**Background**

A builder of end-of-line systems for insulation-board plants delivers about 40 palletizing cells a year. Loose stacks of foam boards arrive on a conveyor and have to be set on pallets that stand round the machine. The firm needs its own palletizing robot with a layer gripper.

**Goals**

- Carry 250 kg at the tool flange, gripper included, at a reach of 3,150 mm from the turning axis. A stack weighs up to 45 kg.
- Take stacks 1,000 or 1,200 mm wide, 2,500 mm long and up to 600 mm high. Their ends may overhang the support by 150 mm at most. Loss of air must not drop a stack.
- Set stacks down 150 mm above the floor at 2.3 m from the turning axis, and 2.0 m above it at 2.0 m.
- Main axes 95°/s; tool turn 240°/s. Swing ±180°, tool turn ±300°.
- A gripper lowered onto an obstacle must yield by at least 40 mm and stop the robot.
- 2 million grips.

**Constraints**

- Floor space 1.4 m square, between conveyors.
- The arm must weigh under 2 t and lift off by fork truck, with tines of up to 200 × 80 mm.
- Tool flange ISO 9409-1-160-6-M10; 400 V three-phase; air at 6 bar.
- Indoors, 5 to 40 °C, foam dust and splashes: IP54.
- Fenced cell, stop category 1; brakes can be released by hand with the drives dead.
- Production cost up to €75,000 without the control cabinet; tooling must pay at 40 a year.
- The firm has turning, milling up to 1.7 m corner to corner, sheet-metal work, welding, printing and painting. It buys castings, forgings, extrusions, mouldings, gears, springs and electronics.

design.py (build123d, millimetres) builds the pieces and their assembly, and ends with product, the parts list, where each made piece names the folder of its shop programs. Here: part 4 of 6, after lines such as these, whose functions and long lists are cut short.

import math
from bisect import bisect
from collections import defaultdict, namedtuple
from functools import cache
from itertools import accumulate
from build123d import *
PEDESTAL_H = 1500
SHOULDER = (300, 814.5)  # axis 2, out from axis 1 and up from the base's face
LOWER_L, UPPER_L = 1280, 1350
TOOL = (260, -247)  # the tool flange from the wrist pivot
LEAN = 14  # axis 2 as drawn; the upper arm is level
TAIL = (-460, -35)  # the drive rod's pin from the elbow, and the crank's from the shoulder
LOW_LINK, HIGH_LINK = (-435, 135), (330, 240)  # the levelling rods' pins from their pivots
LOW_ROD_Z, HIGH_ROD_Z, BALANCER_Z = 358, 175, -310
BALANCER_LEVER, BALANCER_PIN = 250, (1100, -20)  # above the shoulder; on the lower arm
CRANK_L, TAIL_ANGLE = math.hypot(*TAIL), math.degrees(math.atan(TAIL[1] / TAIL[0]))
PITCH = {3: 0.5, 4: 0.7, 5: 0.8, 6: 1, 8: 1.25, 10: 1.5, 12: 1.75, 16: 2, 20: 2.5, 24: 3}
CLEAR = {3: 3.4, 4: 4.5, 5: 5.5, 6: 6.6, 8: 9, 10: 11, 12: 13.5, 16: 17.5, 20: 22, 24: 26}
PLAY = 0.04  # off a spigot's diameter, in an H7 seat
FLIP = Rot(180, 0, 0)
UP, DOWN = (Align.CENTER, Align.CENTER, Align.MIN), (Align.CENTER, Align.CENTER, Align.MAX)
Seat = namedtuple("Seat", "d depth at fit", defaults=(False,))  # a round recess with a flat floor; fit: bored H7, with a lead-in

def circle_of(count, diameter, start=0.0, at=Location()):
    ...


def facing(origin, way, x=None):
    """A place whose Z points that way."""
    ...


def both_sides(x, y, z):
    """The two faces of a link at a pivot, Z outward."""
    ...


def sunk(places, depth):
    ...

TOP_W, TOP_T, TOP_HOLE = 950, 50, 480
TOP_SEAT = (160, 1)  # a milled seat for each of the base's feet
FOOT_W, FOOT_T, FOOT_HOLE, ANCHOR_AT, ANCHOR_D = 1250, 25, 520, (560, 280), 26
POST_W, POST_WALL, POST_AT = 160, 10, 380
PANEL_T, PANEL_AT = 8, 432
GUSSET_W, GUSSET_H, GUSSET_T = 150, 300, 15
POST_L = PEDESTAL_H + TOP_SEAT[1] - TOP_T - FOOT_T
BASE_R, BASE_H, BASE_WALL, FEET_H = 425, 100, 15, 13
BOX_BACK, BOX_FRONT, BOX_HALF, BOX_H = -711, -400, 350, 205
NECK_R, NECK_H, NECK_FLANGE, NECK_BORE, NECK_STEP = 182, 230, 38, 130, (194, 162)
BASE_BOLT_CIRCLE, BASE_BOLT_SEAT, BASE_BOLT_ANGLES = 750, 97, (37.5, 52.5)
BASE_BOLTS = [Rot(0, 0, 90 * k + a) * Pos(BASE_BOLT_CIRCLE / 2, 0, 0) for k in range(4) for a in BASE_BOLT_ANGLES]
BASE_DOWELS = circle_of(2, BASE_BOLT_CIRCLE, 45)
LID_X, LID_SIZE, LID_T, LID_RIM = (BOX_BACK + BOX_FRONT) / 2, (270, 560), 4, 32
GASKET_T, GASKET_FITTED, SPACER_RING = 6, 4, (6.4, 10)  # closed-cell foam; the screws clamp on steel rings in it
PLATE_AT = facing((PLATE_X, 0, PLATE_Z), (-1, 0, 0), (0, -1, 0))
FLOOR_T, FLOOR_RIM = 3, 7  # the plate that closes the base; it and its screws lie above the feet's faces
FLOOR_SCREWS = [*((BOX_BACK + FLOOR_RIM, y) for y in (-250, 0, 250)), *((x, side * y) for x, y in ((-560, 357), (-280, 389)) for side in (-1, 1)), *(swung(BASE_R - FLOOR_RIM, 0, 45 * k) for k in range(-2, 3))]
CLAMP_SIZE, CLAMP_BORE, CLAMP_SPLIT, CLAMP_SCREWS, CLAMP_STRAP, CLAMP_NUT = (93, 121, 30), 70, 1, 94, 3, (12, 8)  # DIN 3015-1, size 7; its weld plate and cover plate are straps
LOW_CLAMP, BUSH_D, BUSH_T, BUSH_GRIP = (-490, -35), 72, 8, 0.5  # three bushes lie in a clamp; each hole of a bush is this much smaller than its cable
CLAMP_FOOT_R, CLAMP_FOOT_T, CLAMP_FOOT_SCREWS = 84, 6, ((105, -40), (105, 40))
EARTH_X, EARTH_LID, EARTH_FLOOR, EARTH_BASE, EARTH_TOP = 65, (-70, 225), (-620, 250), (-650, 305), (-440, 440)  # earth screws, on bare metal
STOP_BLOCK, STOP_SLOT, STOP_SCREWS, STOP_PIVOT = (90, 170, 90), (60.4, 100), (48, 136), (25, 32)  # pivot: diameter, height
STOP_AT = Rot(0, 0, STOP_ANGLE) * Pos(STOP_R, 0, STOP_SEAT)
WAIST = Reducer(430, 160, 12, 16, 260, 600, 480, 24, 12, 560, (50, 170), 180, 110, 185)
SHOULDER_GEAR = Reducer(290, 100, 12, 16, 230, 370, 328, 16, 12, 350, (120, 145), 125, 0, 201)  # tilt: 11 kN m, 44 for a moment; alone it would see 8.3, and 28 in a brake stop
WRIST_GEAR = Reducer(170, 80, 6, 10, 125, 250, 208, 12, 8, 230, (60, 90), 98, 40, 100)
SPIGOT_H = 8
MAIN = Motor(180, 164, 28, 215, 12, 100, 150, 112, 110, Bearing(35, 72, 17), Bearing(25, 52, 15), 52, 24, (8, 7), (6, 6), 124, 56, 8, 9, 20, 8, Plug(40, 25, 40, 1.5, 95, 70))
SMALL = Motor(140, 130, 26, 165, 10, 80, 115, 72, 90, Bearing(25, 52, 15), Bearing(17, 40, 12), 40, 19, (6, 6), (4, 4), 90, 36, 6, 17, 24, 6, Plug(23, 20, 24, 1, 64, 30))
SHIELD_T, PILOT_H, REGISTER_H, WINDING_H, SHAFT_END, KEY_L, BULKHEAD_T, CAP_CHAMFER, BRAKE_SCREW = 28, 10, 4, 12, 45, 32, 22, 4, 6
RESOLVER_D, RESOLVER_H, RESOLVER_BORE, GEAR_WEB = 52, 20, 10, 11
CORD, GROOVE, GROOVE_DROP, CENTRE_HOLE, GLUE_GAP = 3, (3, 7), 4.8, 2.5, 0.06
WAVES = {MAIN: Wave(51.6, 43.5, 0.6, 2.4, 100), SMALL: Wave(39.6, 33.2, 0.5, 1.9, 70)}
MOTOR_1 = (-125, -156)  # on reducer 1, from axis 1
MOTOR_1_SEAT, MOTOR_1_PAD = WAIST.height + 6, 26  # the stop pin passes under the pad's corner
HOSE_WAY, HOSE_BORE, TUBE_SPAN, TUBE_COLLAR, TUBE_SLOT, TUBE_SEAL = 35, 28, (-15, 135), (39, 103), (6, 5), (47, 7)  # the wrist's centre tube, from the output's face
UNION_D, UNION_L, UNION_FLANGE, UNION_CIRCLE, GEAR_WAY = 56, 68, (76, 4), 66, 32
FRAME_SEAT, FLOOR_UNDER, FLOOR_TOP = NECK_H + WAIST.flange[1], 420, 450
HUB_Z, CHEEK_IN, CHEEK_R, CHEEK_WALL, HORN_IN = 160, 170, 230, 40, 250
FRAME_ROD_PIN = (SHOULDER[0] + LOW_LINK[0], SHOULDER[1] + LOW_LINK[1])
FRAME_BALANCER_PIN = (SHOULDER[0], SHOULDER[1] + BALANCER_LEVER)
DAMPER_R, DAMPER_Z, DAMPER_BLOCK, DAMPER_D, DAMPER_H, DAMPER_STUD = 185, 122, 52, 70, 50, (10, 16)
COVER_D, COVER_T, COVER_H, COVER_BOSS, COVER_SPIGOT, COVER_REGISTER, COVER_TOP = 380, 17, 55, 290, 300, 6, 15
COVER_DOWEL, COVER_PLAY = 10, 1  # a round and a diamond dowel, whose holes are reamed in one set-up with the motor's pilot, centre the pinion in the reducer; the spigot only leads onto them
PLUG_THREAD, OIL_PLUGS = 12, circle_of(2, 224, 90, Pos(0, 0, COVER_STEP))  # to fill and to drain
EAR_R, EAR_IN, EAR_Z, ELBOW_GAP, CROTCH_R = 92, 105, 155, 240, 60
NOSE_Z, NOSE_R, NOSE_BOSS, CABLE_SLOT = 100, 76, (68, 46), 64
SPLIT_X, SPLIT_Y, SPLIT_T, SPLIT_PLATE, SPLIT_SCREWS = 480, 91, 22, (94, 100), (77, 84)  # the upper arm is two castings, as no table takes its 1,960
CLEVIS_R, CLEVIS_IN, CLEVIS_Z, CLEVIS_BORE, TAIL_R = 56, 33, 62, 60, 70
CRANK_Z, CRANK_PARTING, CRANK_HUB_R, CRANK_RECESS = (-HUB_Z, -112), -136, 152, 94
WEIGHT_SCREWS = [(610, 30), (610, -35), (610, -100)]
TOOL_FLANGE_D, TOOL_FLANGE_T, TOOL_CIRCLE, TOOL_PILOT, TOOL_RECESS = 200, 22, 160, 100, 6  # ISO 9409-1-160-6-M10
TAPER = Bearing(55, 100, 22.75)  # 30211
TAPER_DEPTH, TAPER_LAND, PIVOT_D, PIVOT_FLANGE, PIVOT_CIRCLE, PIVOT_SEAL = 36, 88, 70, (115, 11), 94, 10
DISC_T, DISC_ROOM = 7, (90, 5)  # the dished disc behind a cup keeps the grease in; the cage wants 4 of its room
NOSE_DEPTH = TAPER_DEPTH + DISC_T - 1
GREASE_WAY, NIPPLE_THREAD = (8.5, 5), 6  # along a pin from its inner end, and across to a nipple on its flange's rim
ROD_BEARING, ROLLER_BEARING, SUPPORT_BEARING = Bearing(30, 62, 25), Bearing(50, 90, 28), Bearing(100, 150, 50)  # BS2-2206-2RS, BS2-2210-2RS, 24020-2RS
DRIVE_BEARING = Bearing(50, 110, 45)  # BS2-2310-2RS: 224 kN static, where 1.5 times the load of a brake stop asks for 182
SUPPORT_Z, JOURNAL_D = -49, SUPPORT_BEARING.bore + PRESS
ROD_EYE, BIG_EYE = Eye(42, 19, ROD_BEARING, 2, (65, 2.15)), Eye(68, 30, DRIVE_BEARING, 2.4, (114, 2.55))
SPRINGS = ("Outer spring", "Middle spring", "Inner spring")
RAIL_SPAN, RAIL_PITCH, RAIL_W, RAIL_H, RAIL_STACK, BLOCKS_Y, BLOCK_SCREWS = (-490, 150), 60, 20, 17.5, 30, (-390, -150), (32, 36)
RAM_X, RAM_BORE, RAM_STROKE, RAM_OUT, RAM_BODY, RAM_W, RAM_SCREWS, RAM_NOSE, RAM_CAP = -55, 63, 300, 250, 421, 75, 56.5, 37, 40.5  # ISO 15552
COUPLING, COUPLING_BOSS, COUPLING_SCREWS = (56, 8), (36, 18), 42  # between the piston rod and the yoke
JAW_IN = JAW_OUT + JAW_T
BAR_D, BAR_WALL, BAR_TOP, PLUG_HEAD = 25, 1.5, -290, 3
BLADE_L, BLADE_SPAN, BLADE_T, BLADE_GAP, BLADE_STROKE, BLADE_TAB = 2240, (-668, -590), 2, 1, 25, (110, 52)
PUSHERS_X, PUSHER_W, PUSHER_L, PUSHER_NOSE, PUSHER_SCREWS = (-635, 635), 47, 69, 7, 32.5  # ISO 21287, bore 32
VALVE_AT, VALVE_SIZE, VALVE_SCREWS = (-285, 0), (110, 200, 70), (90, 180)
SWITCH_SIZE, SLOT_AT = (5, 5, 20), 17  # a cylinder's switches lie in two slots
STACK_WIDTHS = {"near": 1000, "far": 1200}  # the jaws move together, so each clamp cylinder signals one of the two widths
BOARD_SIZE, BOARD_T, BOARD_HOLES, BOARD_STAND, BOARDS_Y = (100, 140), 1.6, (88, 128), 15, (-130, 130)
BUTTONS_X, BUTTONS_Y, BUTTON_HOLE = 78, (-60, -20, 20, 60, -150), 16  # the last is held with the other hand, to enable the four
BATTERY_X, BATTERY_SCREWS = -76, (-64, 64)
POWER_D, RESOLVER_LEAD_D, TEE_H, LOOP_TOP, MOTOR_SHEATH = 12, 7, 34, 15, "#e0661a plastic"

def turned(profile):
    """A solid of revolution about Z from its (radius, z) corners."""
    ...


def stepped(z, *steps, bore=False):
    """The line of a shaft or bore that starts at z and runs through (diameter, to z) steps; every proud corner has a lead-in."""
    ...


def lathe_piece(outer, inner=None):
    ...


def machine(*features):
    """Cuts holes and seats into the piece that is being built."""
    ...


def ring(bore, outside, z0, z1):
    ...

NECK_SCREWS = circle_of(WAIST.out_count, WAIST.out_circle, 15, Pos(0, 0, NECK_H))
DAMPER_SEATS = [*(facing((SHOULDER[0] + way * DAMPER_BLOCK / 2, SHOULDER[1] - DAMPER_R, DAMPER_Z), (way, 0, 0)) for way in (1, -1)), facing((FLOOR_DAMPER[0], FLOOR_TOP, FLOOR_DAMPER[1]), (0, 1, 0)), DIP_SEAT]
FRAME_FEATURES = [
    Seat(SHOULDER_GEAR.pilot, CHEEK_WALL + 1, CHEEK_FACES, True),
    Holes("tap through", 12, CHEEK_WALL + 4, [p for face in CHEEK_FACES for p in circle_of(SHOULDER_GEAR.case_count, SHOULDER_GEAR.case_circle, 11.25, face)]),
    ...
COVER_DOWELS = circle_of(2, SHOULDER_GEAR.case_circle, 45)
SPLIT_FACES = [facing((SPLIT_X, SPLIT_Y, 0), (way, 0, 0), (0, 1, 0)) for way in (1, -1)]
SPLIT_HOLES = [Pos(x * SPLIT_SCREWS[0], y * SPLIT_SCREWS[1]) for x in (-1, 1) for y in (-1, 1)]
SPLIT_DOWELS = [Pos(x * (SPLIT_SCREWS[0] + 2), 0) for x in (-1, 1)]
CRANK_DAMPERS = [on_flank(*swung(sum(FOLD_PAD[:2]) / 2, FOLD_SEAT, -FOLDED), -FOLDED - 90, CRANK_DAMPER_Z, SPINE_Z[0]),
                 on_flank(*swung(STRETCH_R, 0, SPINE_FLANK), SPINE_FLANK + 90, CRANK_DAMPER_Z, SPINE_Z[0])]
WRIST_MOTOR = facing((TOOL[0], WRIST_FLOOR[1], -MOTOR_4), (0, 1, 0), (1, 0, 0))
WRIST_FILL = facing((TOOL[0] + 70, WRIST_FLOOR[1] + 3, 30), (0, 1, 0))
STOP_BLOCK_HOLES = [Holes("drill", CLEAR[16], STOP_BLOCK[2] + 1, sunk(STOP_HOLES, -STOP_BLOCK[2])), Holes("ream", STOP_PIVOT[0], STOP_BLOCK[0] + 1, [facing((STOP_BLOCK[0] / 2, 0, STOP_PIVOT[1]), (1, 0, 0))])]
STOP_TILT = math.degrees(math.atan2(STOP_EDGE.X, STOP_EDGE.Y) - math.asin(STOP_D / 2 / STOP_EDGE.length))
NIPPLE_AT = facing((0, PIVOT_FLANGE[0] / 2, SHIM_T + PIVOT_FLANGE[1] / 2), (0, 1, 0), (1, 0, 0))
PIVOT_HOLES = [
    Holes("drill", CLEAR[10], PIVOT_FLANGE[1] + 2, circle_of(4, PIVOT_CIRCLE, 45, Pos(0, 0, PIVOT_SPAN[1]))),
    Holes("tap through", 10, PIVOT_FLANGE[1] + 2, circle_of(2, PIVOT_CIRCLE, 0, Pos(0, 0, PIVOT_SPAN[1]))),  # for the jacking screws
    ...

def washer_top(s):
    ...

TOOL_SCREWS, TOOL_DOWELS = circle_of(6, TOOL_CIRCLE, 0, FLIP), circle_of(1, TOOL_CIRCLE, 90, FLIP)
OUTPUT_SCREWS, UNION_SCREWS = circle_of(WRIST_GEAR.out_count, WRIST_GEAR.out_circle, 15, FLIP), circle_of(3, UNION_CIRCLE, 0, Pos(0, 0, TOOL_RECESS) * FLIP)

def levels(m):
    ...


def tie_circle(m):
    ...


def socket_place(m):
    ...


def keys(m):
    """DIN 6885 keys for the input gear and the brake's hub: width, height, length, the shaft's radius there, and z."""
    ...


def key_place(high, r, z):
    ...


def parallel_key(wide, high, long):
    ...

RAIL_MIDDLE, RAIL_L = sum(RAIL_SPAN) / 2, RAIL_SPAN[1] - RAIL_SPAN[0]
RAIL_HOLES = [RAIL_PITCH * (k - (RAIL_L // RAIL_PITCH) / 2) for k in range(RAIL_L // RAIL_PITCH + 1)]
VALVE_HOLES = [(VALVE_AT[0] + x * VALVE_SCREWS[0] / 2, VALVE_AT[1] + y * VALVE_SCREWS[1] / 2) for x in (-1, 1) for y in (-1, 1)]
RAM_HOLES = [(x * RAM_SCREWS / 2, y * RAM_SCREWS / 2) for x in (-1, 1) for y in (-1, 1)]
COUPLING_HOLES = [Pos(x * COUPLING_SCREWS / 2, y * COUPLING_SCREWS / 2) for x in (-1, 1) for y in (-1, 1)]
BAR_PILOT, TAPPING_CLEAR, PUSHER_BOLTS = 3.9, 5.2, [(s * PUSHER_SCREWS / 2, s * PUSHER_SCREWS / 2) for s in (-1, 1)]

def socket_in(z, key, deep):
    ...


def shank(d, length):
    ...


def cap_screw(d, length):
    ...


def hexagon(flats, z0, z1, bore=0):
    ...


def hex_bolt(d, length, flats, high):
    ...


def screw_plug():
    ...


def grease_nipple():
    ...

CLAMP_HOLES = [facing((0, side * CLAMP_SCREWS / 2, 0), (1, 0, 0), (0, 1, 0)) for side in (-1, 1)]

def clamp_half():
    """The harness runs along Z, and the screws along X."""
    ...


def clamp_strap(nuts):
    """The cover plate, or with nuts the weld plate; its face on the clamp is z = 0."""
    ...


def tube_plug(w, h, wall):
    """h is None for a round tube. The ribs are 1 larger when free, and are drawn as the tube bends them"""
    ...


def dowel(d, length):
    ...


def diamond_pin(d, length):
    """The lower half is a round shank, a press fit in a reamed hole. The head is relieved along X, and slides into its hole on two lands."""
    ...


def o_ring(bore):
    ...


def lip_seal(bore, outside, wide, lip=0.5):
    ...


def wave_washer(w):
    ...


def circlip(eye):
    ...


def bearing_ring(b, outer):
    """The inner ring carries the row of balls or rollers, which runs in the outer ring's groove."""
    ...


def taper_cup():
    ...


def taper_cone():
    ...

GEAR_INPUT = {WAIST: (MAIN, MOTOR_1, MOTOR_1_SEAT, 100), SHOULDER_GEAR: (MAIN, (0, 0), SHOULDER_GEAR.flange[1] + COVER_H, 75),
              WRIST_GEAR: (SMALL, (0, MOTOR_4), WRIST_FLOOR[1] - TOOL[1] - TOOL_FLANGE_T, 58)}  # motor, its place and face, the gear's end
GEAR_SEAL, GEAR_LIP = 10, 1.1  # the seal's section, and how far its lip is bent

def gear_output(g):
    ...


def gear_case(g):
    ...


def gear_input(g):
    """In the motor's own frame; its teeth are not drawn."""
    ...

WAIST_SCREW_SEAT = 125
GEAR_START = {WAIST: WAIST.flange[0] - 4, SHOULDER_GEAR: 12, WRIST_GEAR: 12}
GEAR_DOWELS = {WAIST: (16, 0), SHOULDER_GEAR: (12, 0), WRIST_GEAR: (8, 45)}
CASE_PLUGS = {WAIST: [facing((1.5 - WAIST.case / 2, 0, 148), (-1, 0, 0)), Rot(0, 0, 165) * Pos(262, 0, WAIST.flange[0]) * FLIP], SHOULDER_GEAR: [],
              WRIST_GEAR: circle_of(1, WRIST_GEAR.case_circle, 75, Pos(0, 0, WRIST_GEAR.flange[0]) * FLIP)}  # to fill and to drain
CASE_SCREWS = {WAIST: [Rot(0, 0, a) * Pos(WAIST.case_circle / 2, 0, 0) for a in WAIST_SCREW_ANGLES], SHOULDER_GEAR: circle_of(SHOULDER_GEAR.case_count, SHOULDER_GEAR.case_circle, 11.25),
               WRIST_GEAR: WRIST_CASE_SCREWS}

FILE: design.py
def stator(m):
    z, r, a = levels(m), (m.stator - GLUE_GAP) / 2, m.air / 2
    ends = [(r, z.stack_rear), (r - 5, z.stack_rear), (r - 5, z.stack_rear - WINDING_H + 4), (r - 9, z.stack_rear - WINDING_H), (a + 6, z.stack_rear - WINDING_H), (a + 2, z.stack_rear - WINDING_H + 4), (a + 2, z.stack_rear), (a, z.stack_rear)]
    return turned(ends + [(x, z.stack_front + z.stack_rear - at) for x, at in ends[::-1]])


def rotor(m):
    z = levels(m)
    return ring(m.front.bore + 3, m.air - 1.6, z.stack_rear, z.stack_front)


def brake_body(m):
    z = levels(m)
    with BuildPart() as brake:
        add(ring(m.rear.bore + 12.4, m.brake - PLAY, z.brake, z.bulkhead))  # it centres in the bulkhead's step
        add(ring(RESOLVER_D + PLAY / 2, RESOLVER_D + 6, z.brake - 3, z.brake))  # and this collar centres the resolver
        add(ring(m.rear.bore, m.brake - 28, z.bulkhead - 12.2, z.bulkhead - 5.8), mode=Mode.SUBTRACT)
        add(ring(m.rear.bore, m.brake - 1, z.brake, z.brake + 5))
        machine(Seat(CLEAR[BRAKE_SCREW], m.brake_h + 1, brake_screws(m)), Seat(3, 8, resolver_screws(m, z.brake)))
    return brake.part


def brake_screws(m):
    return circle_of(3, m.brake - 14, 30, Pos(0, 0, levels(m).brake) * FLIP * Rot(0, 0, 180))


def resolver_screws(m, z):
    return circle_of(2, RESOLVER_D - 8, 0, Pos(0, 0, z) * FLIP)


def brake_disc(m):
    z, (wide, high, long, r, at) = levels(m), keys(m)[1]
    with BuildPart() as disc:
        add(ring(2 * r, m.rear.bore + 12, z.bulkhead - 28, z.bulkhead - 3))
        add(ring(2 * r, m.brake - 29, z.bulkhead - 12, z.bulkhead - 6))
        with Locations((0, 0, at)):
            Box(r + 0.42 * high + 0.2, wide, 40, align=(Align.MIN, Align.CENTER, Align.CENTER), mode=Mode.SUBTRACT)
    return disc.part


def resolver_stator(m):
    z = levels(m)
    with BuildPart() as part:
        add(ring(28.6, RESOLVER_D, z.brake - RESOLVER_H, z.brake))
        machine(Seat(CLEAR[3], RESOLVER_H + 1, resolver_screws(m, z.brake - RESOLVER_H)))
    return part.part


def resolver_rotor(m):
    z = levels(m)
    return ring(RESOLVER_BORE, 28, z.brake - RESOLVER_H + 2, z.brake)


def panel_socket(thread, behind, wide, long):
    """Its threaded neck goes down through the wall at z = 0."""
    with BuildPart() as part:
        add(hexagon(wide, 0, 6))
        add(turned([(0, -behind), (thread / 2, -behind), (thread / 2, 0), (wide / 2 - 2, 0), (wide / 2 - 2, long), (0, long)]))
    return part.part


def cable_plug(plug):
    r = plug.ring / 2
    return turned([(0, 22), (r, 22), (r, 10), (r + 3, 10), (r + 3, 30), (r + 1, 32), (r + 1, plug.long - 2), (r, plug.long), (0, plug.long)])


def buffer():
    return turned([*shank(*DAMPER_STUD), (DAMPER_D / 2, 0), (DAMPER_D / 2, DAMPER_H - 4), (DAMPER_D / 2 - 4, DAMPER_H), (0, DAMPER_H)])


def union_housing():
    """From the floor of the tool flange's recess."""
    with BuildPart() as part:
        add(turned([(13, 0), (UNION_FLANGE[0] / 2, 0), (UNION_FLANGE[0] / 2, -UNION_FLANGE[1]), (UNION_D / 2, -UNION_FLANGE[1]), (UNION_D / 2, -UNION_L), (0, -UNION_L), (0, 10 - UNION_L), (13, 10 - UNION_L)]))
        add(ring(0, 30, -30.1, -19.9), mode=Mode.SUBTRACT)
        machine(Seat(CLEAR[4], UNION_FLANGE[1] + 1, circle_of(3, UNION_CIRCLE)))
    return part.part


def union_shaft():
    end = TOOL_FLANGE_T + TUBE_SPAN[0] - TOOL_RECESS
    with BuildPart() as part:
        add(lathe_piece(stepped(12 - UNION_L, (25.9, -30), (29.9, -20), (25.9, end), (HOSE_BORE - 0.4, end + 15))))
        with Locations((0, 0, end)):
            Box(HOSE_WAY - 1, TUBE_SLOT[0] - 0.2, TUBE_SLOT[1] - 0.5, align=UP)
    return part.part


def rod_coupling():
    """Its nut floats by 1.5 each way in the flange."""
    with BuildPart() as part:
        with BuildSketch():
            RectangleRounded(COUPLING[0], COUPLING[0], 6)
        extrude(amount=COUPLING[1])
        Cylinder(COUPLING_BOSS[0] / 2, COUPLING_BOSS[1], align=UP)
        machine(Seat(16, COUPLING_BOSS[1] + 1, [FLIP]), Seat(CLEAR[5], COUPLING[1] + 1, [p * FLIP for p in COUPLING_HOLES]))
    return part.part


def flanged_bush(bore, outside, long, flange, wall):
    return turned([(bore / 2 + 0.02, wall), (flange / 2, wall), (flange / 2, 0), (outside / 2, 0), (outside / 2, wall - long), (bore / 2 + 0.02, wall - long)])


def rail_section(play):
    w, n, h = RAIL_W / 2 + play, 7.3 + play, RAIL_H
    half = [(w, -play), (w, 0.45 * h), (n, 0.58 * h), (n, 0.68 * h), (w, 0.8 * h), (w, h + play)]
    with BuildSketch(Plane.YZ) as face:
        Polygon(*half, *[(-y, z) for y, z in half[::-1]], align=None)
    return face.sketch


def profile_rail():
    with BuildPart() as rail:
        extrude(rail_section(0), amount=RAIL_L / 2, both=True)
        machine(*[Seat(d, depth, [Pos(x, 0, RAIL_H) for x in RAIL_HOLES]) for d, depth in ((6, RAIL_H + 1), (9.5, 8.5))])
    return rail.part


BLOCK_HOLES = [Pos(x * BLOCK_SCREWS[1] / 2, y * BLOCK_SCREWS[0] / 2, RAIL_STACK) for x in (-1, 1) for y in (-1, 1)]


def rail_block():
    with BuildPart() as block:
        with Locations((0, 0, 4.6)):
            Box(50.5, 44, RAIL_STACK - 4.6, align=UP)
            Box(77.5, 42.5, RAIL_STACK - 6, align=UP)
        extrude(rail_section(0.05), amount=50, both=True, mode=Mode.SUBTRACT)
        machine(Seat(5, 6, BLOCK_HOLES))
    return block.part


RAM_PORTS = [facing((0, RAM_W / 2, z), (0, 1, 0), (0, 0, -1)) for z in (-RAM_CAP / 2, RAM_CAP / 2 - RAM_BODY)]
PUSHER_PORTS = [facing((0, PUSHER_W / 2, z), (0, 1, 0), (1, 0, 0)) for z in (10, PUSHER_L - 10)]
G3_8, G1_8 = (16.66, 1.337), (9.73, 0.907)


def switch_slots(face, z0, z1):
    """Two slots in the side that has the ports."""
    with Locations(*[(side * SLOT_AT, face, (z0 + z1) / 2) for side in (-1, 1)]):
        Box(SWITCH_SIZE[0], 2 * SWITCH_SIZE[1], z1 - z0, mode=Mode.SUBTRACT)


def cylinder_switch():
    """Its top is z = 0, with the clamp screw."""
    with BuildPart() as switch:
        Box(SWITCH_SIZE[2], *SWITCH_SIZE[:2], align=DOWN)
        with Locations((SWITCH_SIZE[2] / 2 - 3, 0)):
            socket_in(0, 1.5, 2)
    return switch.part


def pressure_switch():
    with BuildPart() as switch:
        add(turned([*shank(G1_8[0], 6), (6, 0), (6, 6), (10, 6), (10, 36), (4, 36), (4, 44), (0, 44)]))
        add(hexagon(14, 0, 6))
    return switch.part


RAM_PISTON, PUSHER_PISTON = -(RAM_BODY + RAM_STROKE) / 2, 22  # their magnets, with the rods drawn in
RAM_SWITCHES = {name: [facing((side * SLOT_AT, RAM_W / 2 - 1.5, RAM_PISTON + out), (0, 1, 0), (0, 0, 1)) for side, out in ((1, RAM_STROKE), (-1, RAM_OUT + JAW_IN + BAR_D + wide / 2))]
                for name, wide in STACK_WIDTHS.items()}  # open; bars on the stack
PUSHER_SWITCHES = [facing((side * SLOT_AT, PUSHER_W / 2, PUSHER_PISTON + out), (0, 1, 0), (0, 0, 1)) for side, out in ((1, 0), (-1, BLADE_STROKE))]  # blade under; drawn back


def ram_body():
    with BuildPart() as part:
        for z in (0, RAM_CAP - RAM_BODY):
            with BuildSketch(Plane.XY.offset(z)):
                RectangleRounded(RAM_W, RAM_W, 7)
            extrude(amount=-RAM_CAP)
        with BuildSketch():
            RectangleRounded(RAM_W - 3, RAM_W - 3, 9)
        extrude(amount=-RAM_BODY)
        Cylinder(22.5, 27, align=UP)
        switch_slots(RAM_W / 2 - 1.5, RAM_CAP - RAM_BODY, -RAM_CAP)
        machine(Seat(RAM_BORE, RAM_BODY - 2 * RAM_CAP - 0.5, [Pos(0, 0, -RAM_CAP - 0.5)]), Seat(20.1, 70, [Pos(0, 0, 27)]),
                Seat(8, 16, [Pos(x, y) for x, y in RAM_HOLES]), Seat(G3_8[0], 10, RAM_PORTS))
    return part.part


def ram_rod():
    back = RAM_CAP - RAM_BODY
    front = back + RAM_BODY - 2 * RAM_CAP - RAM_STROKE
    return turned([(0, back), (RAM_BORE / 2 - 0.05, back), (RAM_BORE / 2 - 0.05, front), (10, front), (10, RAM_NOSE), (8, RAM_NOSE), (8, RAM_NOSE + 32), (0, RAM_NOSE + 32)])


def pusher_body():
    with BuildPart() as part:
        with BuildSketch():
            RectangleRounded(PUSHER_W, PUSHER_W, 6)
        extrude(amount=PUSHER_L)
        add(ring(0, 32, 16, 28 + BLADE_STROKE), mode=Mode.SUBTRACT)
        switch_slots(PUSHER_W / 2, 0, PUSHER_L)
        machine(Seat(12.1, 20, [Pos(0, 0, PUSHER_L)]), Seat(6, 12, [Pos(a, b) * FLIP for a, b in PUSHER_BOLTS]), Seat(G1_8[0], 6, PUSHER_PORTS))
    return part.part


def pusher_rod():
    end = PUSHER_L + PUSHER_NOSE
    return turned([(0, 16), (15.95, 16), (15.95, 28), (6, 28), (6, end), (4, end), (4, end - 14), (0, end - 14)])


def elbow_fitting(thread, size, tee):
    """A swivel push-in elbow; the tube leaves along +X, and a tee's second one along +Z."""
    with BuildPart() as part:
        Cylinder(thread / 2, 0.35 * size, align=DOWN)
        add(hexagon(thread + 3, 0, 6))
        Cylinder(size / 2 - 1, TEE_H if tee else size + 9, align=UP)
        with Locations(Pos(0, 0, size / 2 + 8) * Rot(0, 90, 0)):
            Cylinder(size / 2 - 1.5, 1.4 * size, align=UP)
    return part.part


GAUGE_PORT = facing((30, 22 - VALVE_SIZE[1] / 2, 23), (0, -1, 0))


def valve_terminal():
    """Two valves lie on each side of the bus node, each with the screws of its two exhaust throttles."""
    with BuildPart() as part:
        Box(*VALVE_SIZE[:2], 10, align=UP)
        Box(VALVE_SIZE[0] - 6, VALVE_SIZE[1] - 44, 34, align=UP)
        with GridLocations(1, 30, 1, 5):
            Box(VALVE_SIZE[0] - 14, 26, VALVE_SIZE[2], align=UP)
        with Locations(*[facing((7 - VALVE_SIZE[0] / 2, 30 * k + y, VALVE_SIZE[2] - 14), (-1, 0, 0)) for k in (-2, -1, 1, 2) for y in (-6, 6)]):
            Cylinder(4, 10, align=UP)
        machine(Seat(CLEAR[5], 11, [Pos(x - VALVE_AT[0], y - VALVE_AT[1], 10) for x, y in VALVE_HOLES]), Seat(G1_8[0], 8, [GAUGE_PORT]))
    return part.part


def standoff():
    return hexagon(5.5, 0, BOARD_STAND, 3)


def push_button():
    return turned([(0, -30), (BUTTON_HOLE / 2, -30), (BUTTON_HOLE / 2, 0), (9.5, 0), (9.5, 2), (6, 2), (6, 4), (0, 4)])


def battery_pack():
    with BuildPart() as part:
        Box(30, 104, 22, align=UP)
        Box(16, 2 * BATTERY_SCREWS[1] + 14, 2, align=UP)
        machine(Seat(CLEAR[3], 3, [Pos(0, y, 2) for y in BATTERY_SCREWS]))
    return part.part


# ================================================================ what is made and what is bought
ORANGE, RED, BLUE, BLACK, ZINC = "#ea6a1a paint", "#b8151c paint", "#1568c8 paint", "black paint", "zinc steel"
IRON, STEEL, SHAFT_STEEL, ALUMINIUM = "ductile iron", "mild steel S235", "alloy steel 42CrMo4", "aluminium 6061-T6"
MADE = [
    (IRON, ORANGE, "Base, Frame, Shoulder cover, Lower arm, Crank, Arm housing, Arm beam, Link, Wrist, Drive rod, Lower rod, Upper rod"),
    (STEEL, BLUE, "Pedestal top, Pedestal foot, Pedestal post, Pedestal panel, Pedestal gusset"),
    (STEEL, BLACK, "Fork pocket, Pocket ear, Pocket rib"),
    (STEEL, ORANGE, "Counterweight, Box lid, Button guard, Stop block, Connector plate, Floor plate, Clamp foot, Balancer can, Can head, Can foot"),
    ("foam", "black rubber", "Lid gasket, Plate gasket"),
    ("rubber NBR", "black rubber", "Harness bush"),
    ("acetal (POM)", "black plastic", "Cable liner"),
    ("FR4", "green", "Measurement board, Brake board"),
    (SHAFT_STEEL, ORANGE, "Pivot pin, Link pin, Clevis pin, Clevis sleeve, Rod washer, Balancer washer"),
    (SHAFT_STEEL, "blackened steel", "Rod pin, Balancer pin, Tool flange"),
    (SHAFT_STEEL, "steel", "Main shaft, Small shaft"),
    ("steel C45", ORANGE, "Balancer eye"),
    ("steel C45", "blackened steel", "Balancer piston, Centring ring"),
    ("steel C45", "steel", "Centre tube"),
    ("structural steel S355", ORANGE, "Stop pin"),
    ("hardened shaft steel", "ground steel", "Drawbar, Guide rod"),
    ("spring steel", "blackened steel", ", ".join(SPRINGS)),
    (ALUMINIUM, ORANGE, "Main shield, Main brake housing, Main cap, Small shield, Small brake housing, Small cap"),
    ("aluminium 6063-T6", ORANGE, "Main housing, Small housing"),
    (STEEL, RED, "Hub plate, Hub post, Deck plate, Rail pad, Long girder, Inner girder, Cross girder, Ram bracket, Ram gusset, Carrier arm, Carriage pad, Carrier leg, Leg cap, Knee plate, Carrier tie, Carrier yoke, Wing plate, Wing rib, Guide sleeve, "
                 "Top rail, Bottom rail, End stile, Guide stile, Short middle rail, Centre middle rail, Long middle rail, Leg spacer, Rocker hanger, Rocker post, Coupler lug, Rocker, Coupler"),
    ("structural steel S355", RED, "Support blade"),
    (STEEL, ZINC, "Clamp plate"),
    (STEEL, "blackened steel", "Grease disc, Pivot shim"),
    (STEEL, "#b9b04a zinc steel", "Blade clip"),
    (ALUMINIUM, "anodised aluminium", "Rod holder"),
    ("aluminium 6063-T6", "anodised aluminium", "Contact bar"),
]
PIECES = {name: {"folder": name.lower().replace(" ", "_"), "material": material, "finish": finish} for material, finish, names in MADE for name in names.split(", ")}
SHAPES = {name: globals()["make_" + entry["folder"]] for name, entry in PIECES.items()}


def bought(name, sold_as, shape, material=None, finish=None, grams=None, threads=None):
    if name not in PIECES:
        PIECES[name] = {key: value for key, value in dict(bought=sold_as, material=material, finish=finish, grams=grams, threads=threads).items() if value}
        SHAPES[name] = shape
    return name


def thread(d, at, z0, z1, male=False, pitch=None):
    return {"male": male, "d": d, "pitch": pitch or PITCH[d], "from": (at * Pos(0, 0, z0)).position, "to": (at * Pos(0, 0, z1)).position}


# ================================================================ places, bodies, joins and order
PLACES, BODIES, JOINS, ORDER = defaultdict(list), defaultdict(list), [], []
BENCH = [ORDER]


def way(at, direction=(0, 0, 1)):
    return [round(v, 6) + 0.0 for v in (at * Pos(*direction)).position - at.position]


def place(piece, on, *places):
    names = [f"{piece}-{len(PLACES[piece]) + k + 1}" for k in range(len(places))]
    PLACES[piece] += places
    BODIES[on] += names
    return names


def step(names, direction=None, travel=None, **more):
    BENCH[-1].append({"put": names, **({"from": direction, "travel": travel} if direction else {}), **more})


def put(piece, on, places, travel=0, direction=(0, 0, 1), join=None, aside=None):
    """Places copies, and fits each along a direction of its own frame; join is (copy, how); aside gives the move that leads there from outside."""
    places = places if isinstance(places, list) else [places]
    names, ways = place(piece, on, *places), defaultdict(list)
    for name, at in zip(names, places):
        ways[tuple(way(at, direction)), aside and tuple(aside(at))].append(name)
        if join:
            JOINS.append([name, *join])
    for (heading, out), group in ways.items():
        if out:
            step(group, path=[[travel * v for v in heading], out])
        else:
            step(group, heading if travel else None, travel)
    return names if len(names) > 1 else names[0]


class Bench:
    """A group that is built aside and then fitted."""

    def __init__(self, name, direction=None, travel=None, **more):
        self.name, self.fit = name, (direction, travel, more)

    def __enter__(self):
        BENCH.append([])

    def __exit__(self, *_):
        steps = BENCH.pop()
        BENCH[-1].append({"group": self.name, "steps": steps})
        step(["@" + self.name], *self.fit[:2], **self.fit[2])


def screws(d, length, on, places, finish=None, aside=None, sunk_in=0):
    """Class 12.9, with thread locker. The flanges of reducers and motors, the floor plate and the screws through the lid get sealant, which is not drawn"""
    name = bought(f"{({ORANGE: 'Painted screw', ZINC: 'Plated screw'}).get(finish, 'Screw')} M{d}x{length}", f"ISO4762 M{d}x{length}", lambda: cap_screw(d, length), finish=finish)
    return put(name, on, places, length + 4 + sunk_in, aside=aside)


def dowels(d, length, on, places, into, aside=None):
    """Each stands half in the piece that holds it."""
    name = bought(f"Dowel {d}x{length}", f"ISO2338 {d}x{length}", lambda: dowel(d, length))
    return put(name, on, sunk(places, length / 2), length, join=(into, "press"), aside=aside)


def fit_diamond_pin(d, length, on, at, into):
    """It stands beside a spigot or a round dowel that lies along X, and so sets the angle alone."""
    name = bought(f"Diamond pin {d}x{length}", f"diamond dowel pin {d} x {length}, hardened and ground, shank p6, head f6", lambda: diamond_pin(d, length), "tool steel O1", "ground steel")
    return put(name, on, at * Pos(0, 0, -length / 2), length, join=(into, "press"))


def fit_dowel_pair(d, length, on, places, into):
    """One is round and one a diamond, so their distance needn't be exact."""
    dowels(d, length, on, places[:1], into)
    fit_diamond_pin(d, length, on, places[1], into)


def fit_plugs(on, places):
    name = bought("Screw plug", "screw plug DIN 908 M12 x 1.5, with sealing ring", screw_plug, "steel", ORANGE, 12, [thread(PLUG_THREAD, Location(), 0, -12, True, 1.5)])
    put(name, on, places, 16)


def fit_dampers(on, places):
    name = bought("Damper", "solid polyurethane crash buffer 70 x 50, 70 Shore D, stud M10 x 16, 120 kN at 6, 215 kN and 3 kJ at 21", buffer, "polyurethane rubber", "#5a2410 plastic", 300, [thread(DAMPER_STUD[0], Location(), 0, -DAMPER_STUD[1], True)])
    put(name, on, places, 20)


def fit_earth(at, sheet_t=0):
    """A screw for an earth lead's lug, on a toothed washer; through a sheet it has a nut."""
    put(bought("Toothed washer", "toothed washer DIN 6798 A 8.4", lambda: ring(8.4, 15, 0, 0.8), "spring steel", ZINC, 1), "ground", at, 10)
    put(bought("Earth screw", "ISO4762 M8x16", lambda: cap_screw(8, 16), finish=ZINC), "ground", at * Pos(0, 0, 0.8), 20)
    if sheet_t:
        put(bought("Earth nut", "ISO4032 M8", lambda: hexagon(13, 0, 6.8, 8)), "ground", at * Pos(0, 0, -sheet_t) * FLIP, 20)


def close_tubes(section, wall, on, ends):
    """ends: the places of each tube's plugs."""
    size = " x ".join(f"{v:g}" for v in section if v)
    name = bought(f"Tube plug {size.replace(' ', '')}", f"ribbed plug for a tube {size} x {wall:g}", lambda: tube_plug(*section, wall), "LDPE", "black plastic", round(section[0] * (section[1] or section[0]) / 200))
    plugs = put(name, on, [at for places in ends.values() for at in places], 15)
    JOINS.extend([plug, held, "press"] for plug, held in zip(plugs, [copy for copy, places in ends.items() for _ in places]))


def weld(a, *others):
    JOINS.extend([a, b, "weld"] for b in others)  # MAG fillets

def fit_bearing(name, sold_as, b, grams, at, inner_on, outer_on, direction=(0, 0, 1), travel=60):
    inner = bought(name + " inner ring", sold_as, lambda: bearing_ring(b, 0), "bearing steel 100Cr6", "ground steel", round(0.55 * grams))
    outer = bought(name + " outer ring", sold_as, lambda: bearing_ring(b, 1), "bearing steel 100Cr6", "ground steel", round(0.45 * grams))
    rings = place(inner, inner_on, at) + place(outer, outer_on, at)
    step(rings, way(at, direction), travel)
    return rings


def fit_seal(bore, outside, wide, on, at, into, direction=(0, 0, -1)):
    name = bought(f"Lip seal {bore}x{outside}", f"rotary shaft seal {bore} x {outside} x {wide}, type A, nbr", lambda: lip_seal(bore, outside, wide), "rubber NBR", "black rubber", round(bore * wide / 12))
    return put(name, on, at, 40, direction, (into, "press"))


def fit_taper(face, depth, cone_on, cup_on, housing, sealed=True, dished=False):
    """A taper roller bearing, and the seal in front of it; gives the cone. In the hollow arm it has a disc behind it."""
    sold_as, at = "taper roller bearing 30211, 55 x 100 x 22.75", face * Pos(0, 0, DISC_T * dished - depth)
    if dished:
        put("Grease disc", cup_on, face * Pos(0, 0, -depth), depth + 5)
    cup = place(bought("Taper bearing cup", sold_as, taper_cup, "bearing steel 100Cr6", "ground steel", 231), cup_on, at)
    cone = place(bought("Taper bearing cone", sold_as, taper_cone, "bearing steel 100Cr6", "ground steel", 469), cone_on, at)
    step(cup + cone, way(face), depth + 5)
    JOINS.append([*cup, housing, "press"])
    if sealed:
        fit_seal(PIVOT_D, TAPER.outside, PIVOT_SEAL, cup_on, face * Pos(0, 0, -1) * FLIP, housing)
    return cone[0]


def fit_pivot(piece, face, on, cone):
    pin = put(piece, on, face, 100, join=(cone, "glue"))
    put("Pivot shim", on, [face, face * Rot(0, 0, 180)], 30, (0, 1, 0))
    screws(10, 30, on, [face * p for p in PIVOT_HOLES[0].at], ORANGE)
    put(bought("Grease nipple", "cone grease nipple DIN 71412 A, M6", grease_nipple, "steel", ZINC, 3, [thread(NIPPLE_THREAD, Location(), 0, -5, True)]), on, face * NIPPLE_AT, 8)
    return pin


def fit_eye(eye, at, inner_on, outer_on, housing):
    """The bearing and circlip of a rod's eye; gives the inner ring."""
    b = eye.bearing
    name, sold_as, grams = {ROD_BEARING: ("Rod bearing", "sealed spherical roller bearing BS2-2206-2RS, 30 x 62 x 25, 60 kN static", 340),
                            ROLLER_BEARING: ("Roller bearing", "sealed spherical roller bearing BS2-2210-2RS, 50 x 90 x 28", 700),
                            DRIVE_BEARING: ("Drive bearing", "sealed spherical roller bearing BS2-2310-2RS, 50 x 110 x 45, 224 kN static", 2100)}[b]
    inner, outer = fit_bearing(name, sold_as, b, grams, at * Pos(0, 0, -b.width / 2), inner_on, outer_on)
    JOINS.append([outer, housing, "press"])
    name, sold_as = ((f"Snap ring {b.outside}", f"single-turn snap ring for a bore of {b.outside}, of flat strip, {eye.clip} thick") if eye == BIG_EYE
                     else (f"Circlip {b.outside}", f"bore circlip DIN 472 {b.outside} x {eye.clip}"))
    clip = bought(name, sold_as, lambda: circlip(eye), "spring steel", "blackened steel", round(b.outside * eye.clip / 12))
    PIECES[clip]["flexible"] = True
    put(clip, outer_on, at * Pos(0, 0, b.width / 2), 20, join=(housing, "snap"))
    return inner


def close_stud(s, at, on):
    top = at * Pos(0, 0, s.collar_l + s.bearing.width)
    put(f"{s.name} washer", on, top, 20)
    screws(s.screw, s.screw_l, on, [top * Pos(0, 0, washer_top(s))], ORANGE)


def fit_harness_clamp(at, turn, on, carrier):
    """The weld plate stands on its carrier, behind the place; the bush is turned by so much in the clamp."""
    sold_as = f"pipe clamp DIN 3015-1, size 7, for {CLAMP_BORE}"
    back, front = (at * facing((side * CLAMP_SIZE[0] / 2, 0, 0), (-side, 0, 0), (0, 1, 0)) for side in (-1, 1))
    nuts = [thread(6, Pos(side * CLAMP_SCREWS / 2, 0), CLAMP_NUT[1], -CLAMP_STRAP) for side in (-1, 1)]
    put(bought("Clamp weld plate", "weld plate for a " + sold_as, lambda: clamp_strap(True), "steel", "blackened steel", 95, nuts), on, back, 20, join=(carrier, "weld"))
    half = bought("Clamp half", "half of a " + sold_as, clamp_half, "PP", "dark green plastic", 60)
    first = put(half, on, at * Rot(0, 0, 180), 20, (-1, 0, 0))
    bushes = [put("Harness bush", on, at * Rot(0, 0, turn) * Pos(0, 0, k * BUSH_T - 1.5 * BUSH_T), 40, (math.cos(math.radians(turn)), 0, 0), (first, "clamp")) for k in range(3)]
    second = put(half, on, at, 40, (1, 0, 0))
    JOINS.extend([bush, second, "clamp"] for bush in bushes)
    put(bought("Clamp cover plate", "cover plate for a " + sold_as, lambda: clamp_strap(False), "steel", ZINC, 80), on, front, 10, (0, 0, -1))
    screws(6, 95, on, [at * p for p in sunk(CLAMP_HOLES, -CLAMP_SIZE[0] / 2 - CLAMP_STRAP)])


GEAR_NAMES = {WAIST: ("Waist", "hollow cycloidal reducer size 500, ratio 185, 4900 N m, with main bearings and motor flange", (88000, 64000, 900)),
              SHOULDER_GEAR: ("Shoulder", "cycloidal reducer size 500, ratio 201, 5100 N m, with main bearings and a dowelled case", (22000, 44000, 1200)),
              WRIST_GEAR: ("Wrist", "hollow cycloidal reducer size 100, ratio 100, 980 N m, with main bearings", (8500, 9500, 250))}
GEARS, MOTORS = {}, {}


def fit_reducer(axis, g, case_at, output_at, motor_at, case_on, output_on, direction):
    name, sold_as, grams = GEAR_NAMES[g]
    m, (x, y), face, _ = GEAR_INPUT[g]
    on_case = [thread(m.screw, p, 0, -24) for p in circle_of(4, m.circle, 45, Pos(x, y, face)) if g == WAIST] + [thread(PLUG_THREAD, p, 0, -13, False, 1.5) for p in CASE_PLUGS[g]]
    on_output = [thread(g.out_screw, p, 0, -2.2 * g.out_screw) for p in circle_of(g.out_count, g.out_circle, 15, FLIP)] if g.hollow else None
    parts = (place(bought(f"{name} reducer case", sold_as, lambda: gear_case(g), "steel", ORANGE, grams[0], on_case), case_on, case_at)
             + place(bought(f"{name} reducer output", sold_as, lambda: gear_output(g), "steel", ORANGE, grams[1], on_output), output_on, output_at)
             + place(bought(f"{name} reducer input gear", sold_as, lambda: gear_input(g), "case-hardening steel 16MnCr5", "ground steel", grams[2]), f"rotor {axis}", motor_at)
             + place(bought(f"{name} reducer seal", sold_as, lambda: lip_seal(g.output, g.output + 2 * GEAR_SEAL, GEAR_SEAL, GEAR_LIP), "rubber FKM", "black rubber", g.output // 2), case_on, case_at * Pos(0, 0, GEAR_START[g])))
    step([*parts[:2], parts[3]], way(case_at, direction), 220)  # the input gear comes with the motor
    if CASE_PLUGS[g]:
        fit_plugs(case_on, [case_at * p for p in CASE_PLUGS[g]])
    GEARS[axis] = parts
    return parts


MOTOR_NAMES = {MAIN: ("Main", "150 x 110, tooth-wound, 30 N m, 90 N m peak, 400 V, class F, with a Pt1000 in its winding", (5900, 6500), "with twin discs, 64 N m, 24 V 1 A", (3600, 550), ("6207", 290), ("6205", 130), 180),
               SMALL: ("Small", "115 x 90, tooth-wound, 11.5 N m, 30 N m peak, 400 V, class F, with a Pt1000 in its winding", (3400, 2100), "12 N m, 24 V 0.7 A", (1250, 150), ("6205", 130), ("6203", 65), 150)}


def fit_motor(axis, m, at, on):
    """A servo motor is built on the bench: shield, stator, rotor, bearings, seal, brake, resolver, socket and cap."""
    size, rating, grams, brake_rating, brake_grams, front, rear, tie_l = MOTOR_NAMES[m]
    z, spin, back, plug = levels(m), f"rotor {axis}", way(at, (0, 0, -1)), m.plug
    motor, brake, resolver = f"frameless servo motor {rating}", f"spring-applied servo brake {brake_rating}", "frameless resolver size 21, 7 V 10 kHz"
    with Bench(f"motor {axis}", back, 130):
        shield = put(f"{size} shield", on, at)
        fit_seal(m.front.bore, m.seal, 7, on, at * Pos(0, 0, 2), shield, (0, 0, 1))
        groove = m.pilot - 5
        put(bought(f"O-ring {groove}", f"ORING {groove}x{CORD}", lambda: o_ring(groove + 0.2), "rubber NBR"), on, at * Pos(0, 0, 5), 20)
        with Bench(f"rotor of motor {axis}", back, 100):
            shaft = put(f"{size} shaft", spin, at)
            magnets = put(bought(f"{size} rotor", motor, lambda: rotor(m), "steel and magnets", "nickel", grams[1]), spin, at, 170, (0, 0, -1), (shaft, "press"))
            for (number, weight), b, level, heading in ((front, m.front, z.front, 1), (rear, m.rear, z.joint - m.rear.width, -1)):
                inner, _ = fit_bearing(f"Bearing {number}", f"deep groove ball bearing {number}-2RS, {b.bore} x {b.outside} x {b.width}", b, weight, at * Pos(0, 0, level), spin, on, (0, 0, heading), 100)
                JOINS.append([inner, shaft, "press"])
            for wide, high, long, r, level in keys(m):
                key = bought(f"Key {wide}x{high}x{long}", f"parallel key DIN6885 A {wide} x {high} x {long}", lambda sizes=(wide, high, long): parallel_key(*sizes), "steel C45", "steel")
                put(key, spin, at * key_place(high, r, level), 12, join=(shaft, "press"))
        with Bench(f"stator of motor {axis}", back, 255):
            housing = put(f"{size} housing", on, at)
            windings = put(bought(f"{size} stator", motor, lambda: stator(m), "electrical steel and copper", "copper", grams[0]), on, at, 150, (0, 0, -1), (housing, "glue"))  # epoxy, on a depth gauge: a press would let go in the warm aluminium
        w = WAVES[m]
        sold_as = f"wave spring washer for bearing {rear[0]}, {w.outside} x {w.bore} x {w.sheet}, {w.newtons} N"
        wave = bought(f"Wave washer {m.rear.outside}", sold_as, lambda: wave_washer(w), "spring steel", "bright steel", round(w.newtons / 40, 1))
        PIECES[wave]["flexible"] = True
        put(wave, on, at * Pos(0, 0, z.joint - m.rear.width - w.high), 110, (0, 0, -1))
        put(f"{size} brake housing", on, at, 110, (0, 0, -1))
        screws(m.tie, tie_l, on, sunk(circle_of(4, tie_circle(m), 45, at), m.sink))
        held = [thread(3, p, 0, -8) for p in resolver_screws(m, z.brake)]
        step(place(bought(f"{size} brake body", brake, lambda: brake_body(m), "steel", ZINC, brake_grams[0], held), on, at)
             + place(bought(f"{size} brake disc", brake, lambda: brake_disc(m), "steel and friction lining", "dark grey", brake_grams[1]), spin, at), back, 90)
        screws(BRAKE_SCREW, m.brake_h + 9, on, [at * p for p in brake_screws(m)])
        put(bought(f"{size} resolver rotor", resolver, lambda: resolver_rotor(m), "electrical steel and copper", "copper", 60), spin, at, 40, (0, 0, -1), (shaft, "press"))
        put(bought(f"{size} resolver stator", resolver, lambda: resolver_stator(m), "electrical steel and copper", "steel", 170), on, at, 40, (0, 0, -1))
        screws(3, 25, on, [at * p for p in resolver_screws(m, z.brake - RESOLVER_H)])
        threads = [thread(plug.neck, Location(), 0, -9, True, 1.5), thread(plug.ring, Location(), 10, 22, True, plug.pitch)]
        sold_as = f"keyed hybrid motor socket M{plug.size}, 630 V {plug.amps} A, with pins for brake, resolver and winding sensor"
        put(bought(f"Motor socket M{plug.size}", sold_as, lambda: panel_socket(plug.neck, 9, plug.ring + 4, 22), "brass", "nickel", round(plug.size ** 2 / 8), threads), on, at * socket_place(m), 20)
        put(f"{size} cap", on, at, 30, (0, 0, -1))
        screws(5, 5 * ((m.cap + 11) // 5), on, circle_of(4, tie_circle(m), 45, at * Pos(0, 0, z.back - m.cap) * FLIP), ORANGE)
        step([GEARS[axis][2]], way(at), SHAFT_END + 5)
        JOINS.append([GEARS[axis][2], shaft, "press"])
        screws(m.draw, 25, spin, [at * Pos(0, 0, PILOT_H + SHAFT_END + GEAR_WEB)], sunk_in=60)
    screws(m.screw, 45, on, circle_of(4, m.circle, 45, at * Pos(0, 0, -SHIELD_T) * FLIP), ORANGE)
    sold_as, threads = f"keyed hybrid motor plug M{plug.size}, 630 V {plug.amps} A", [thread(plug.ring, Location(), 10, 22, False, plug.pitch)]
    put(bought(f"Motor plug M{plug.size}", sold_as, lambda: cable_plug(plug), "brass", "black plastic", round(plug.size ** 2 / 4), threads), on, at * socket_place(m), 25)
    MOTORS[axis] = windings, magnets


def link_at(origin, angle=0.0):
    return facing(origin, (0, -1, 0), Vector(1, 0, 0).rotate(Axis.Y, -angle))


def towards(a, b):
    return link_at(a, math.degrees(math.atan2(b.Z - a.Z, b.X - a.X)))


def point(at, x=0, y=0, z=0):
    return (at * Pos(x, y, z)).position


BASE = Pos(0, 0, PEDESTAL_H)
FRAME = link_at(BASE.position)
LOWER = link_at(point(FRAME, *SHOULDER), 90 - LEAN)
UPPER = link_at(point(LOWER, LOWER_L))
WRIST = UPPER * Pos(UPPER_L, 0)
CRANK = towards(LOWER.position, point(FRAME * Pos(*SHOULDER), *TAIL))
DRIVE_ROD = link_at(point(CRANK, CRANK_L), 90 - LEAN)
LOW_ROD = link_at(point(FRAME, *FRAME_ROD_PIN, LOW_ROD_Z), 90 - LEAN)
HIGH_ROD = UPPER * Pos(*HIGH_LINK, HIGH_ROD_Z)
BALANCER_ENDS = point(LOWER, *BALANCER_PIN, BALANCER_Z), point(FRAME, *FRAME_BALANCER_PIN, BALANCER_Z)
BALANCER = facing(BALANCER_ENDS[0], BALANCER_ENDS[1] - BALANCER_ENDS[0], (0, 1, 0))
GRIP = Pos(point(WRIST, *TOOL))
HALVES = {"near": GRIP, "far": GRIP * Rot(0, 0, 180)}
MOTOR_AT = {1: BASE * facing((*MOTOR_1, NECK_H + MOTOR_1_SEAT), (0, 0, -1), (0, 1, 0)),
            2: FRAME * facing((*SHOULDER, HUB_Z + GEAR_INPUT[SHOULDER_GEAR][2]), (0, 0, -1), (-1, 0, 0)),
            3: FRAME * Pos(*SHOULDER, -HUB_Z - GEAR_INPUT[SHOULDER_GEAR][2]),
            4: WRIST * WRIST_MOTOR * FLIP * Rot(0, 0, 180)}
LID = BASE * Pos(LID_X, 0, BOX_H + GASKET_FITTED)
PLATE = BASE * PLATE_AT * Pos(0, 0, GASKET_FITTED)
LOW_CLAMP_AT = BASE * facing((*LOW_CLAMP, FEET_H + CLAMP_STRAP + CLAMP_SIZE[0] / 2), (1, 0, 0), (0, 0, 1))
HIGH_CLAMP_AT = BASE * Pos(0, 0, FLOOR_TOP + CLAMP_FOOT_T + CLAMP_SIZE[2] / 2)
STOP_PIN = BASE * STOP_AT * Pos(0, 0, STOP_PIVOT[1])
UPWARD, DOWNWARD = [0, 0, 1], [0, 0, -1]


def build_pedestal():
    turns = [Rot(0, 0, 90 * k) for k in range(4)]
    foot = put("Pedestal foot", "ground", Location())
    middle = FOOT_T + POST_L / 2
    posts = put("Pedestal post", "ground", [t * facing((POST_AT, POST_AT, middle), (-1, 0, 0), (0, 0, 1)) for t in turns], 100, (1, 0, 0), (foot, "weld"))
    top = put("Pedestal top", "ground", Pos(0, 0, PEDESTAL_H + TOP_SEAT[1] - TOP_T), 100)
    weld(top, *posts)
    for k, t in enumerate(turns):
        weld(put("Pedestal panel", "ground", t * facing((PANEL_AT, 0, middle), (1, 0, 0), (0, 1, 0)), 100), posts[k], posts[k - 1], foot)
    for k, t in enumerate(turns):
        for side, post in ((1, posts[k]), (-1, posts[k - 1])):
            weld(put("Pedestal gusset", "ground", t * facing((POST_AT + POST_W / 2, side * POST_AT + GUSSET_T / 2, FOOT_T), (0, -1, 0), (1, 0, 0)), 200, (1, 0, 0)), post, foot)
    fit_dowel_pair(20, 40, "ground", [BASE * p for p in BASE_DOWELS], top)
    fit_earth(BASE * Pos(*EARTH_TOP, TOP_SEAT[1]))


def build_turret():
    at = BASE * Pos(0, 0, NECK_H)
    with Bench("turret", UPWARD, 60):
        frame = put("Frame", "frame", FRAME)
        fit_dampers("frame", [FRAME * p for p in DAMPER_SEATS])
        fit_plugs("frame", [FRAME * p for p in FRAME_FEATURES[-1].at])
        fit_reducer(1, WAIST, at, at, MOTOR_AT[1], "frame", "ground", (0, 0, -1))
        put("Cable liner", "frame", BASE, 290)
        with Bench("upper clamp", UPWARD, 20):
            fit_harness_clamp(HIGH_CLAMP_AT, 0, "frame", put("Clamp foot", "frame", BASE * Pos(0, 0, FLOOR_TOP)))
        screws(8, 20, "frame", [BASE * Pos(x, y, FLOOR_TOP + CLAMP_FOOT_T) for x, y in CLAMP_FOOT_SCREWS])
        screws(12, 70, "frame", [at * Pos(0, 0, WAIST_SCREW_SEAT) * p * FLIP for p in CASE_SCREWS[WAIST]], ORANGE)
        with Bench("base", DOWNWARD, 90):
            base = put("Base", "ground", BASE)
            fit_diamond_pin(GEAR_DOWELS[WAIST][0], 40, "ground", at * Pos(WAIST.out_circle / 2, 0), base)
            block = put("Stop block", "ground", BASE * STOP_AT, 20)
            screws(16, 120, "ground", [BASE * STOP_AT * p for p in STOP_BLOCK_HOLES[0].at], ORANGE)
            put("Stop pin", "stop pin", STOP_PIN * Rot(STOP_TILT, 0, 0), 100)
            dowels(STOP_PIVOT[0], STOP_BLOCK[0], "ground", [STOP_PIN * Rot(0, -90, 0)], block, lambda at: (0, 0, 200))
            fit_earth(BASE * Pos(*EARTH_BASE, BOX_H))
        screws(16, 65, "ground", [BASE * p * FLIP for p in sunk(NECK_SCREWS, NECK_FLANGE)])
        with Bench("floor", DOWNWARD, 130):
            floor = put("Floor plate", "ground", BASE * Pos(0, 0, FEET_H - FLOOR_T))
            fit_harness_clamp(LOW_CLAMP_AT, 180, "ground", floor)
            fit_earth(BASE * Pos(*EARTH_FLOOR, FEET_H - FLOOR_T) * FLIP, FLOOR_T)
        screws(6, 12, "ground", [BASE * Pos(x, y, FEET_H - FLOOR_T) * FLIP for x, y in FLOOR_SCREWS])
    seats, outward = [BASE * Pos(0, 0, BASE_BOLT_SEAT) * p for p in BASE_BOLTS], lambda at: (0, math.copysign(400, at.position.Y), 0)
    put(bought("Washer M24", "ISO7089 M24", lambda: ring(25, 44, 0, 4)), "ground", seats, 25, aside=outward)
    put(bought("Bolt M24x140", "ISO4017 M24x140", lambda: hex_bolt(24, 140, 36, 15)), "ground", sunk(seats, -4), 150, aside=outward)
    fit_motor(1, MAIN, MOTOR_AT[1], "frame")


def build_shoulder():
    with Bench("lower arm and crank", UPWARD, 700):
        arm = put("Lower arm", "lower arm", LOWER)
        with Bench("crank", way(CRANK, (0, 0, -1)), 260):
            crank = put("Crank", "crank", CRANK)
            sold_as = "sealed spherical roller bearing 24020-2RS, 100 x 150 x 50, 415 kN static"
            inner, _ = fit_bearing("Support bearing", sold_as, SUPPORT_BEARING, 3100, LOWER * Pos(0, 0, SUPPORT_Z - SUPPORT_BEARING.width), "crank", "lower arm")
            JOINS.append([inner, crank, "press"])
            fit_dampers("crank", [CRANK * p for p in CRANK_DAMPERS])
        put("Counterweight", "crank", CRANK * Pos(0, 0, CRANK_Z[1]), 200)
        screws(16, 80, "crank", [CRANK * Pos(x, y, CRANK_Z[0]) * FLIP for x, y in WEIGHT_SCREWS], ORANGE)
    g = SHOULDER_GEAR
    for axis, link, on, driven, side in ((2, LOWER, "lower arm", arm, Location()), (3, CRANK, "crank", crank, FLIP)):
        case, output = (at * side * Pos(0, 0, HUB_Z) for at in (FRAME * Pos(*SHOULDER), link))
        fit_diamond_pin(GEAR_DOWELS[g][0], 36, on, output * Pos(g.out_circle / 2, 0), driven)
        housing, *_ = fit_reducer(axis, g, case, output, MOTOR_AT[axis], "frame", on, (0, 0, 1))
        fit_dowel_pair(COVER_DOWEL, 28, "frame", [case * Pos(0, 0, g.flange[1]) * p for p in COVER_DOWELS], housing)
        screws(16, 150, on, circle_of(g.out_count, g.out_circle, 15, output * Pos(0, 0, g.height)))
        put("Shoulder cover", "frame", case * Pos(0, 0, g.flange[1]), 60)
        screws(12, 70, "frame", [case * Pos(0, 0, g.flange[1] + COVER_T) * p for p in CASE_SCREWS[g]], ORANGE)
        fit_plugs("frame", [case * Pos(0, 0, g.flange[1]) * p for p in OIL_PLUGS])
        fit_motor(axis, MAIN, MOTOR_AT[axis], "frame")


def build_upper_arm():
    with Bench("upper arm", UPWARD, 250):
        housing = put("Arm housing", "upper arm", UPPER)
        fit_dowel_pair(10, 28, "upper arm", [UPPER * SPLIT_FACES[0] * p for p in SPLIT_DOWELS], housing)
        beam = put("Arm beam", "upper arm", UPPER, 40, (1, 0, 0))
        screws(16, 45, "upper arm", [UPPER * SPLIT_FACES[0] * Pos(0, 0, SPLIT_T) * p for p in SPLIT_HOLES], ORANGE, lambda at: (0, math.copysign(80, at.position.Y), 0))
        elbow = [fit_taper(UPPER * face, NOSE_DEPTH, "lower arm", "upper arm", housing, dished=True) for face in both_sides(0, 0, NOSE_Z)]
        nose = [fit_taper(WRIST * face, NOSE_DEPTH, "wrist", "upper arm", beam, dished=True) for face in both_sides(0, 0, NOSE_Z)]
    pins = [fit_pivot(piece, LOWER * face, "lower arm", cone) for piece, face, cone in zip(("Link pin", "Pivot pin"), both_sides(LOWER_L, 0, EAR_Z), elbow)]
    ends = ((DRIVE_ROD, "crank"), (DRIVE_ROD * Pos(LOWER_L, 0), "upper arm"))
    with Bench("drive rod", [-1, 0, 0], 450):
        part = put("Drive rod", "drive rod", DRIVE_ROD)
        rings = [fit_eye(BIG_EYE, at, on, "drive rod", part) for at, on in ends]
    for (at, on), inner in zip(ends, rings):
        put("Clevis pin", on, at, 97, join=(inner, "press"))
        put("Clevis sleeve", on, at, 160, (0, 0, -1))
        screws(16, 50, on, [at * Pos(0, 0, 9 - CLEVIS_Z) * FLIP])
    return nose, pins[0]


def build_wrist(cones):
    g, at = WRIST_GEAR, GRIP * Pos(0, 0, TOOL_FLANGE_T)
    with Bench("wrist", [1, 0, 0], 220):
        wrist = put("Wrist", "wrist", WRIST)
        put("Centre tube", "wrist", at, 50, (0, 0, -1), (wrist, "press"))
        fit_plugs("wrist", [WRIST * WRIST_FILL])
        _, output, *_ = fit_reducer(4, g, at, at, MOTOR_AT[4], "wrist", "gripper", (0, 0, -1))
        screws(8, 45, "wrist", [at * Pos(0, 0, g.flange[0]) * p * FLIP for p in CASE_SCREWS[g]], ORANGE)
        fit_seal(HOSE_WAY, *TUBE_SEAL, "gripper", at * Pos(0, 0, -SPIGOT_H), output)
        with Bench("tool flange", DOWNWARD, 30):
            flange = put("Tool flange", "gripper", GRIP)
            fit_diamond_pin(GEAR_DOWELS[g][0], 20, "gripper", at * Rot(0, 0, -GEAR_DOWELS[g][1]) * Pos(g.out_circle / 2, 0), flange)
            fit_diamond_pin(10, 24, "gripper", GRIP * TOOL_DOWELS[0], flange)
        screws(10, 30, "gripper", sunk([GRIP * p for p in OUTPUT_SCREWS], 11))
        sold_as, recess = "rotary union with slip ring, one air way of 10 at 10 bar, eight ways of 3 A for 24 V and field bus, with leads", GRIP * Pos(0, 0, TOOL_RECESS)
        step(place(bought("Rotary union housing", sold_as, union_housing, "aluminium", "anodised aluminium", 420), "gripper", recess)
             + place(bought("Rotary union shaft", sold_as, union_shaft, "stainless steel", "stainless steel", 230), "wrist", recess), DOWNWARD, 30)
        screws(4, 10, "gripper", sunk([GRIP * p for p in UNION_SCREWS], -UNION_FLANGE[1]))
        fit_motor(4, SMALL, MOTOR_AT[4], "wrist")
    for face, cone in zip(both_sides(0, 0, EAR_Z), cones):
        fit_pivot("Pivot pin", WRIST * face, "wrist", cone)
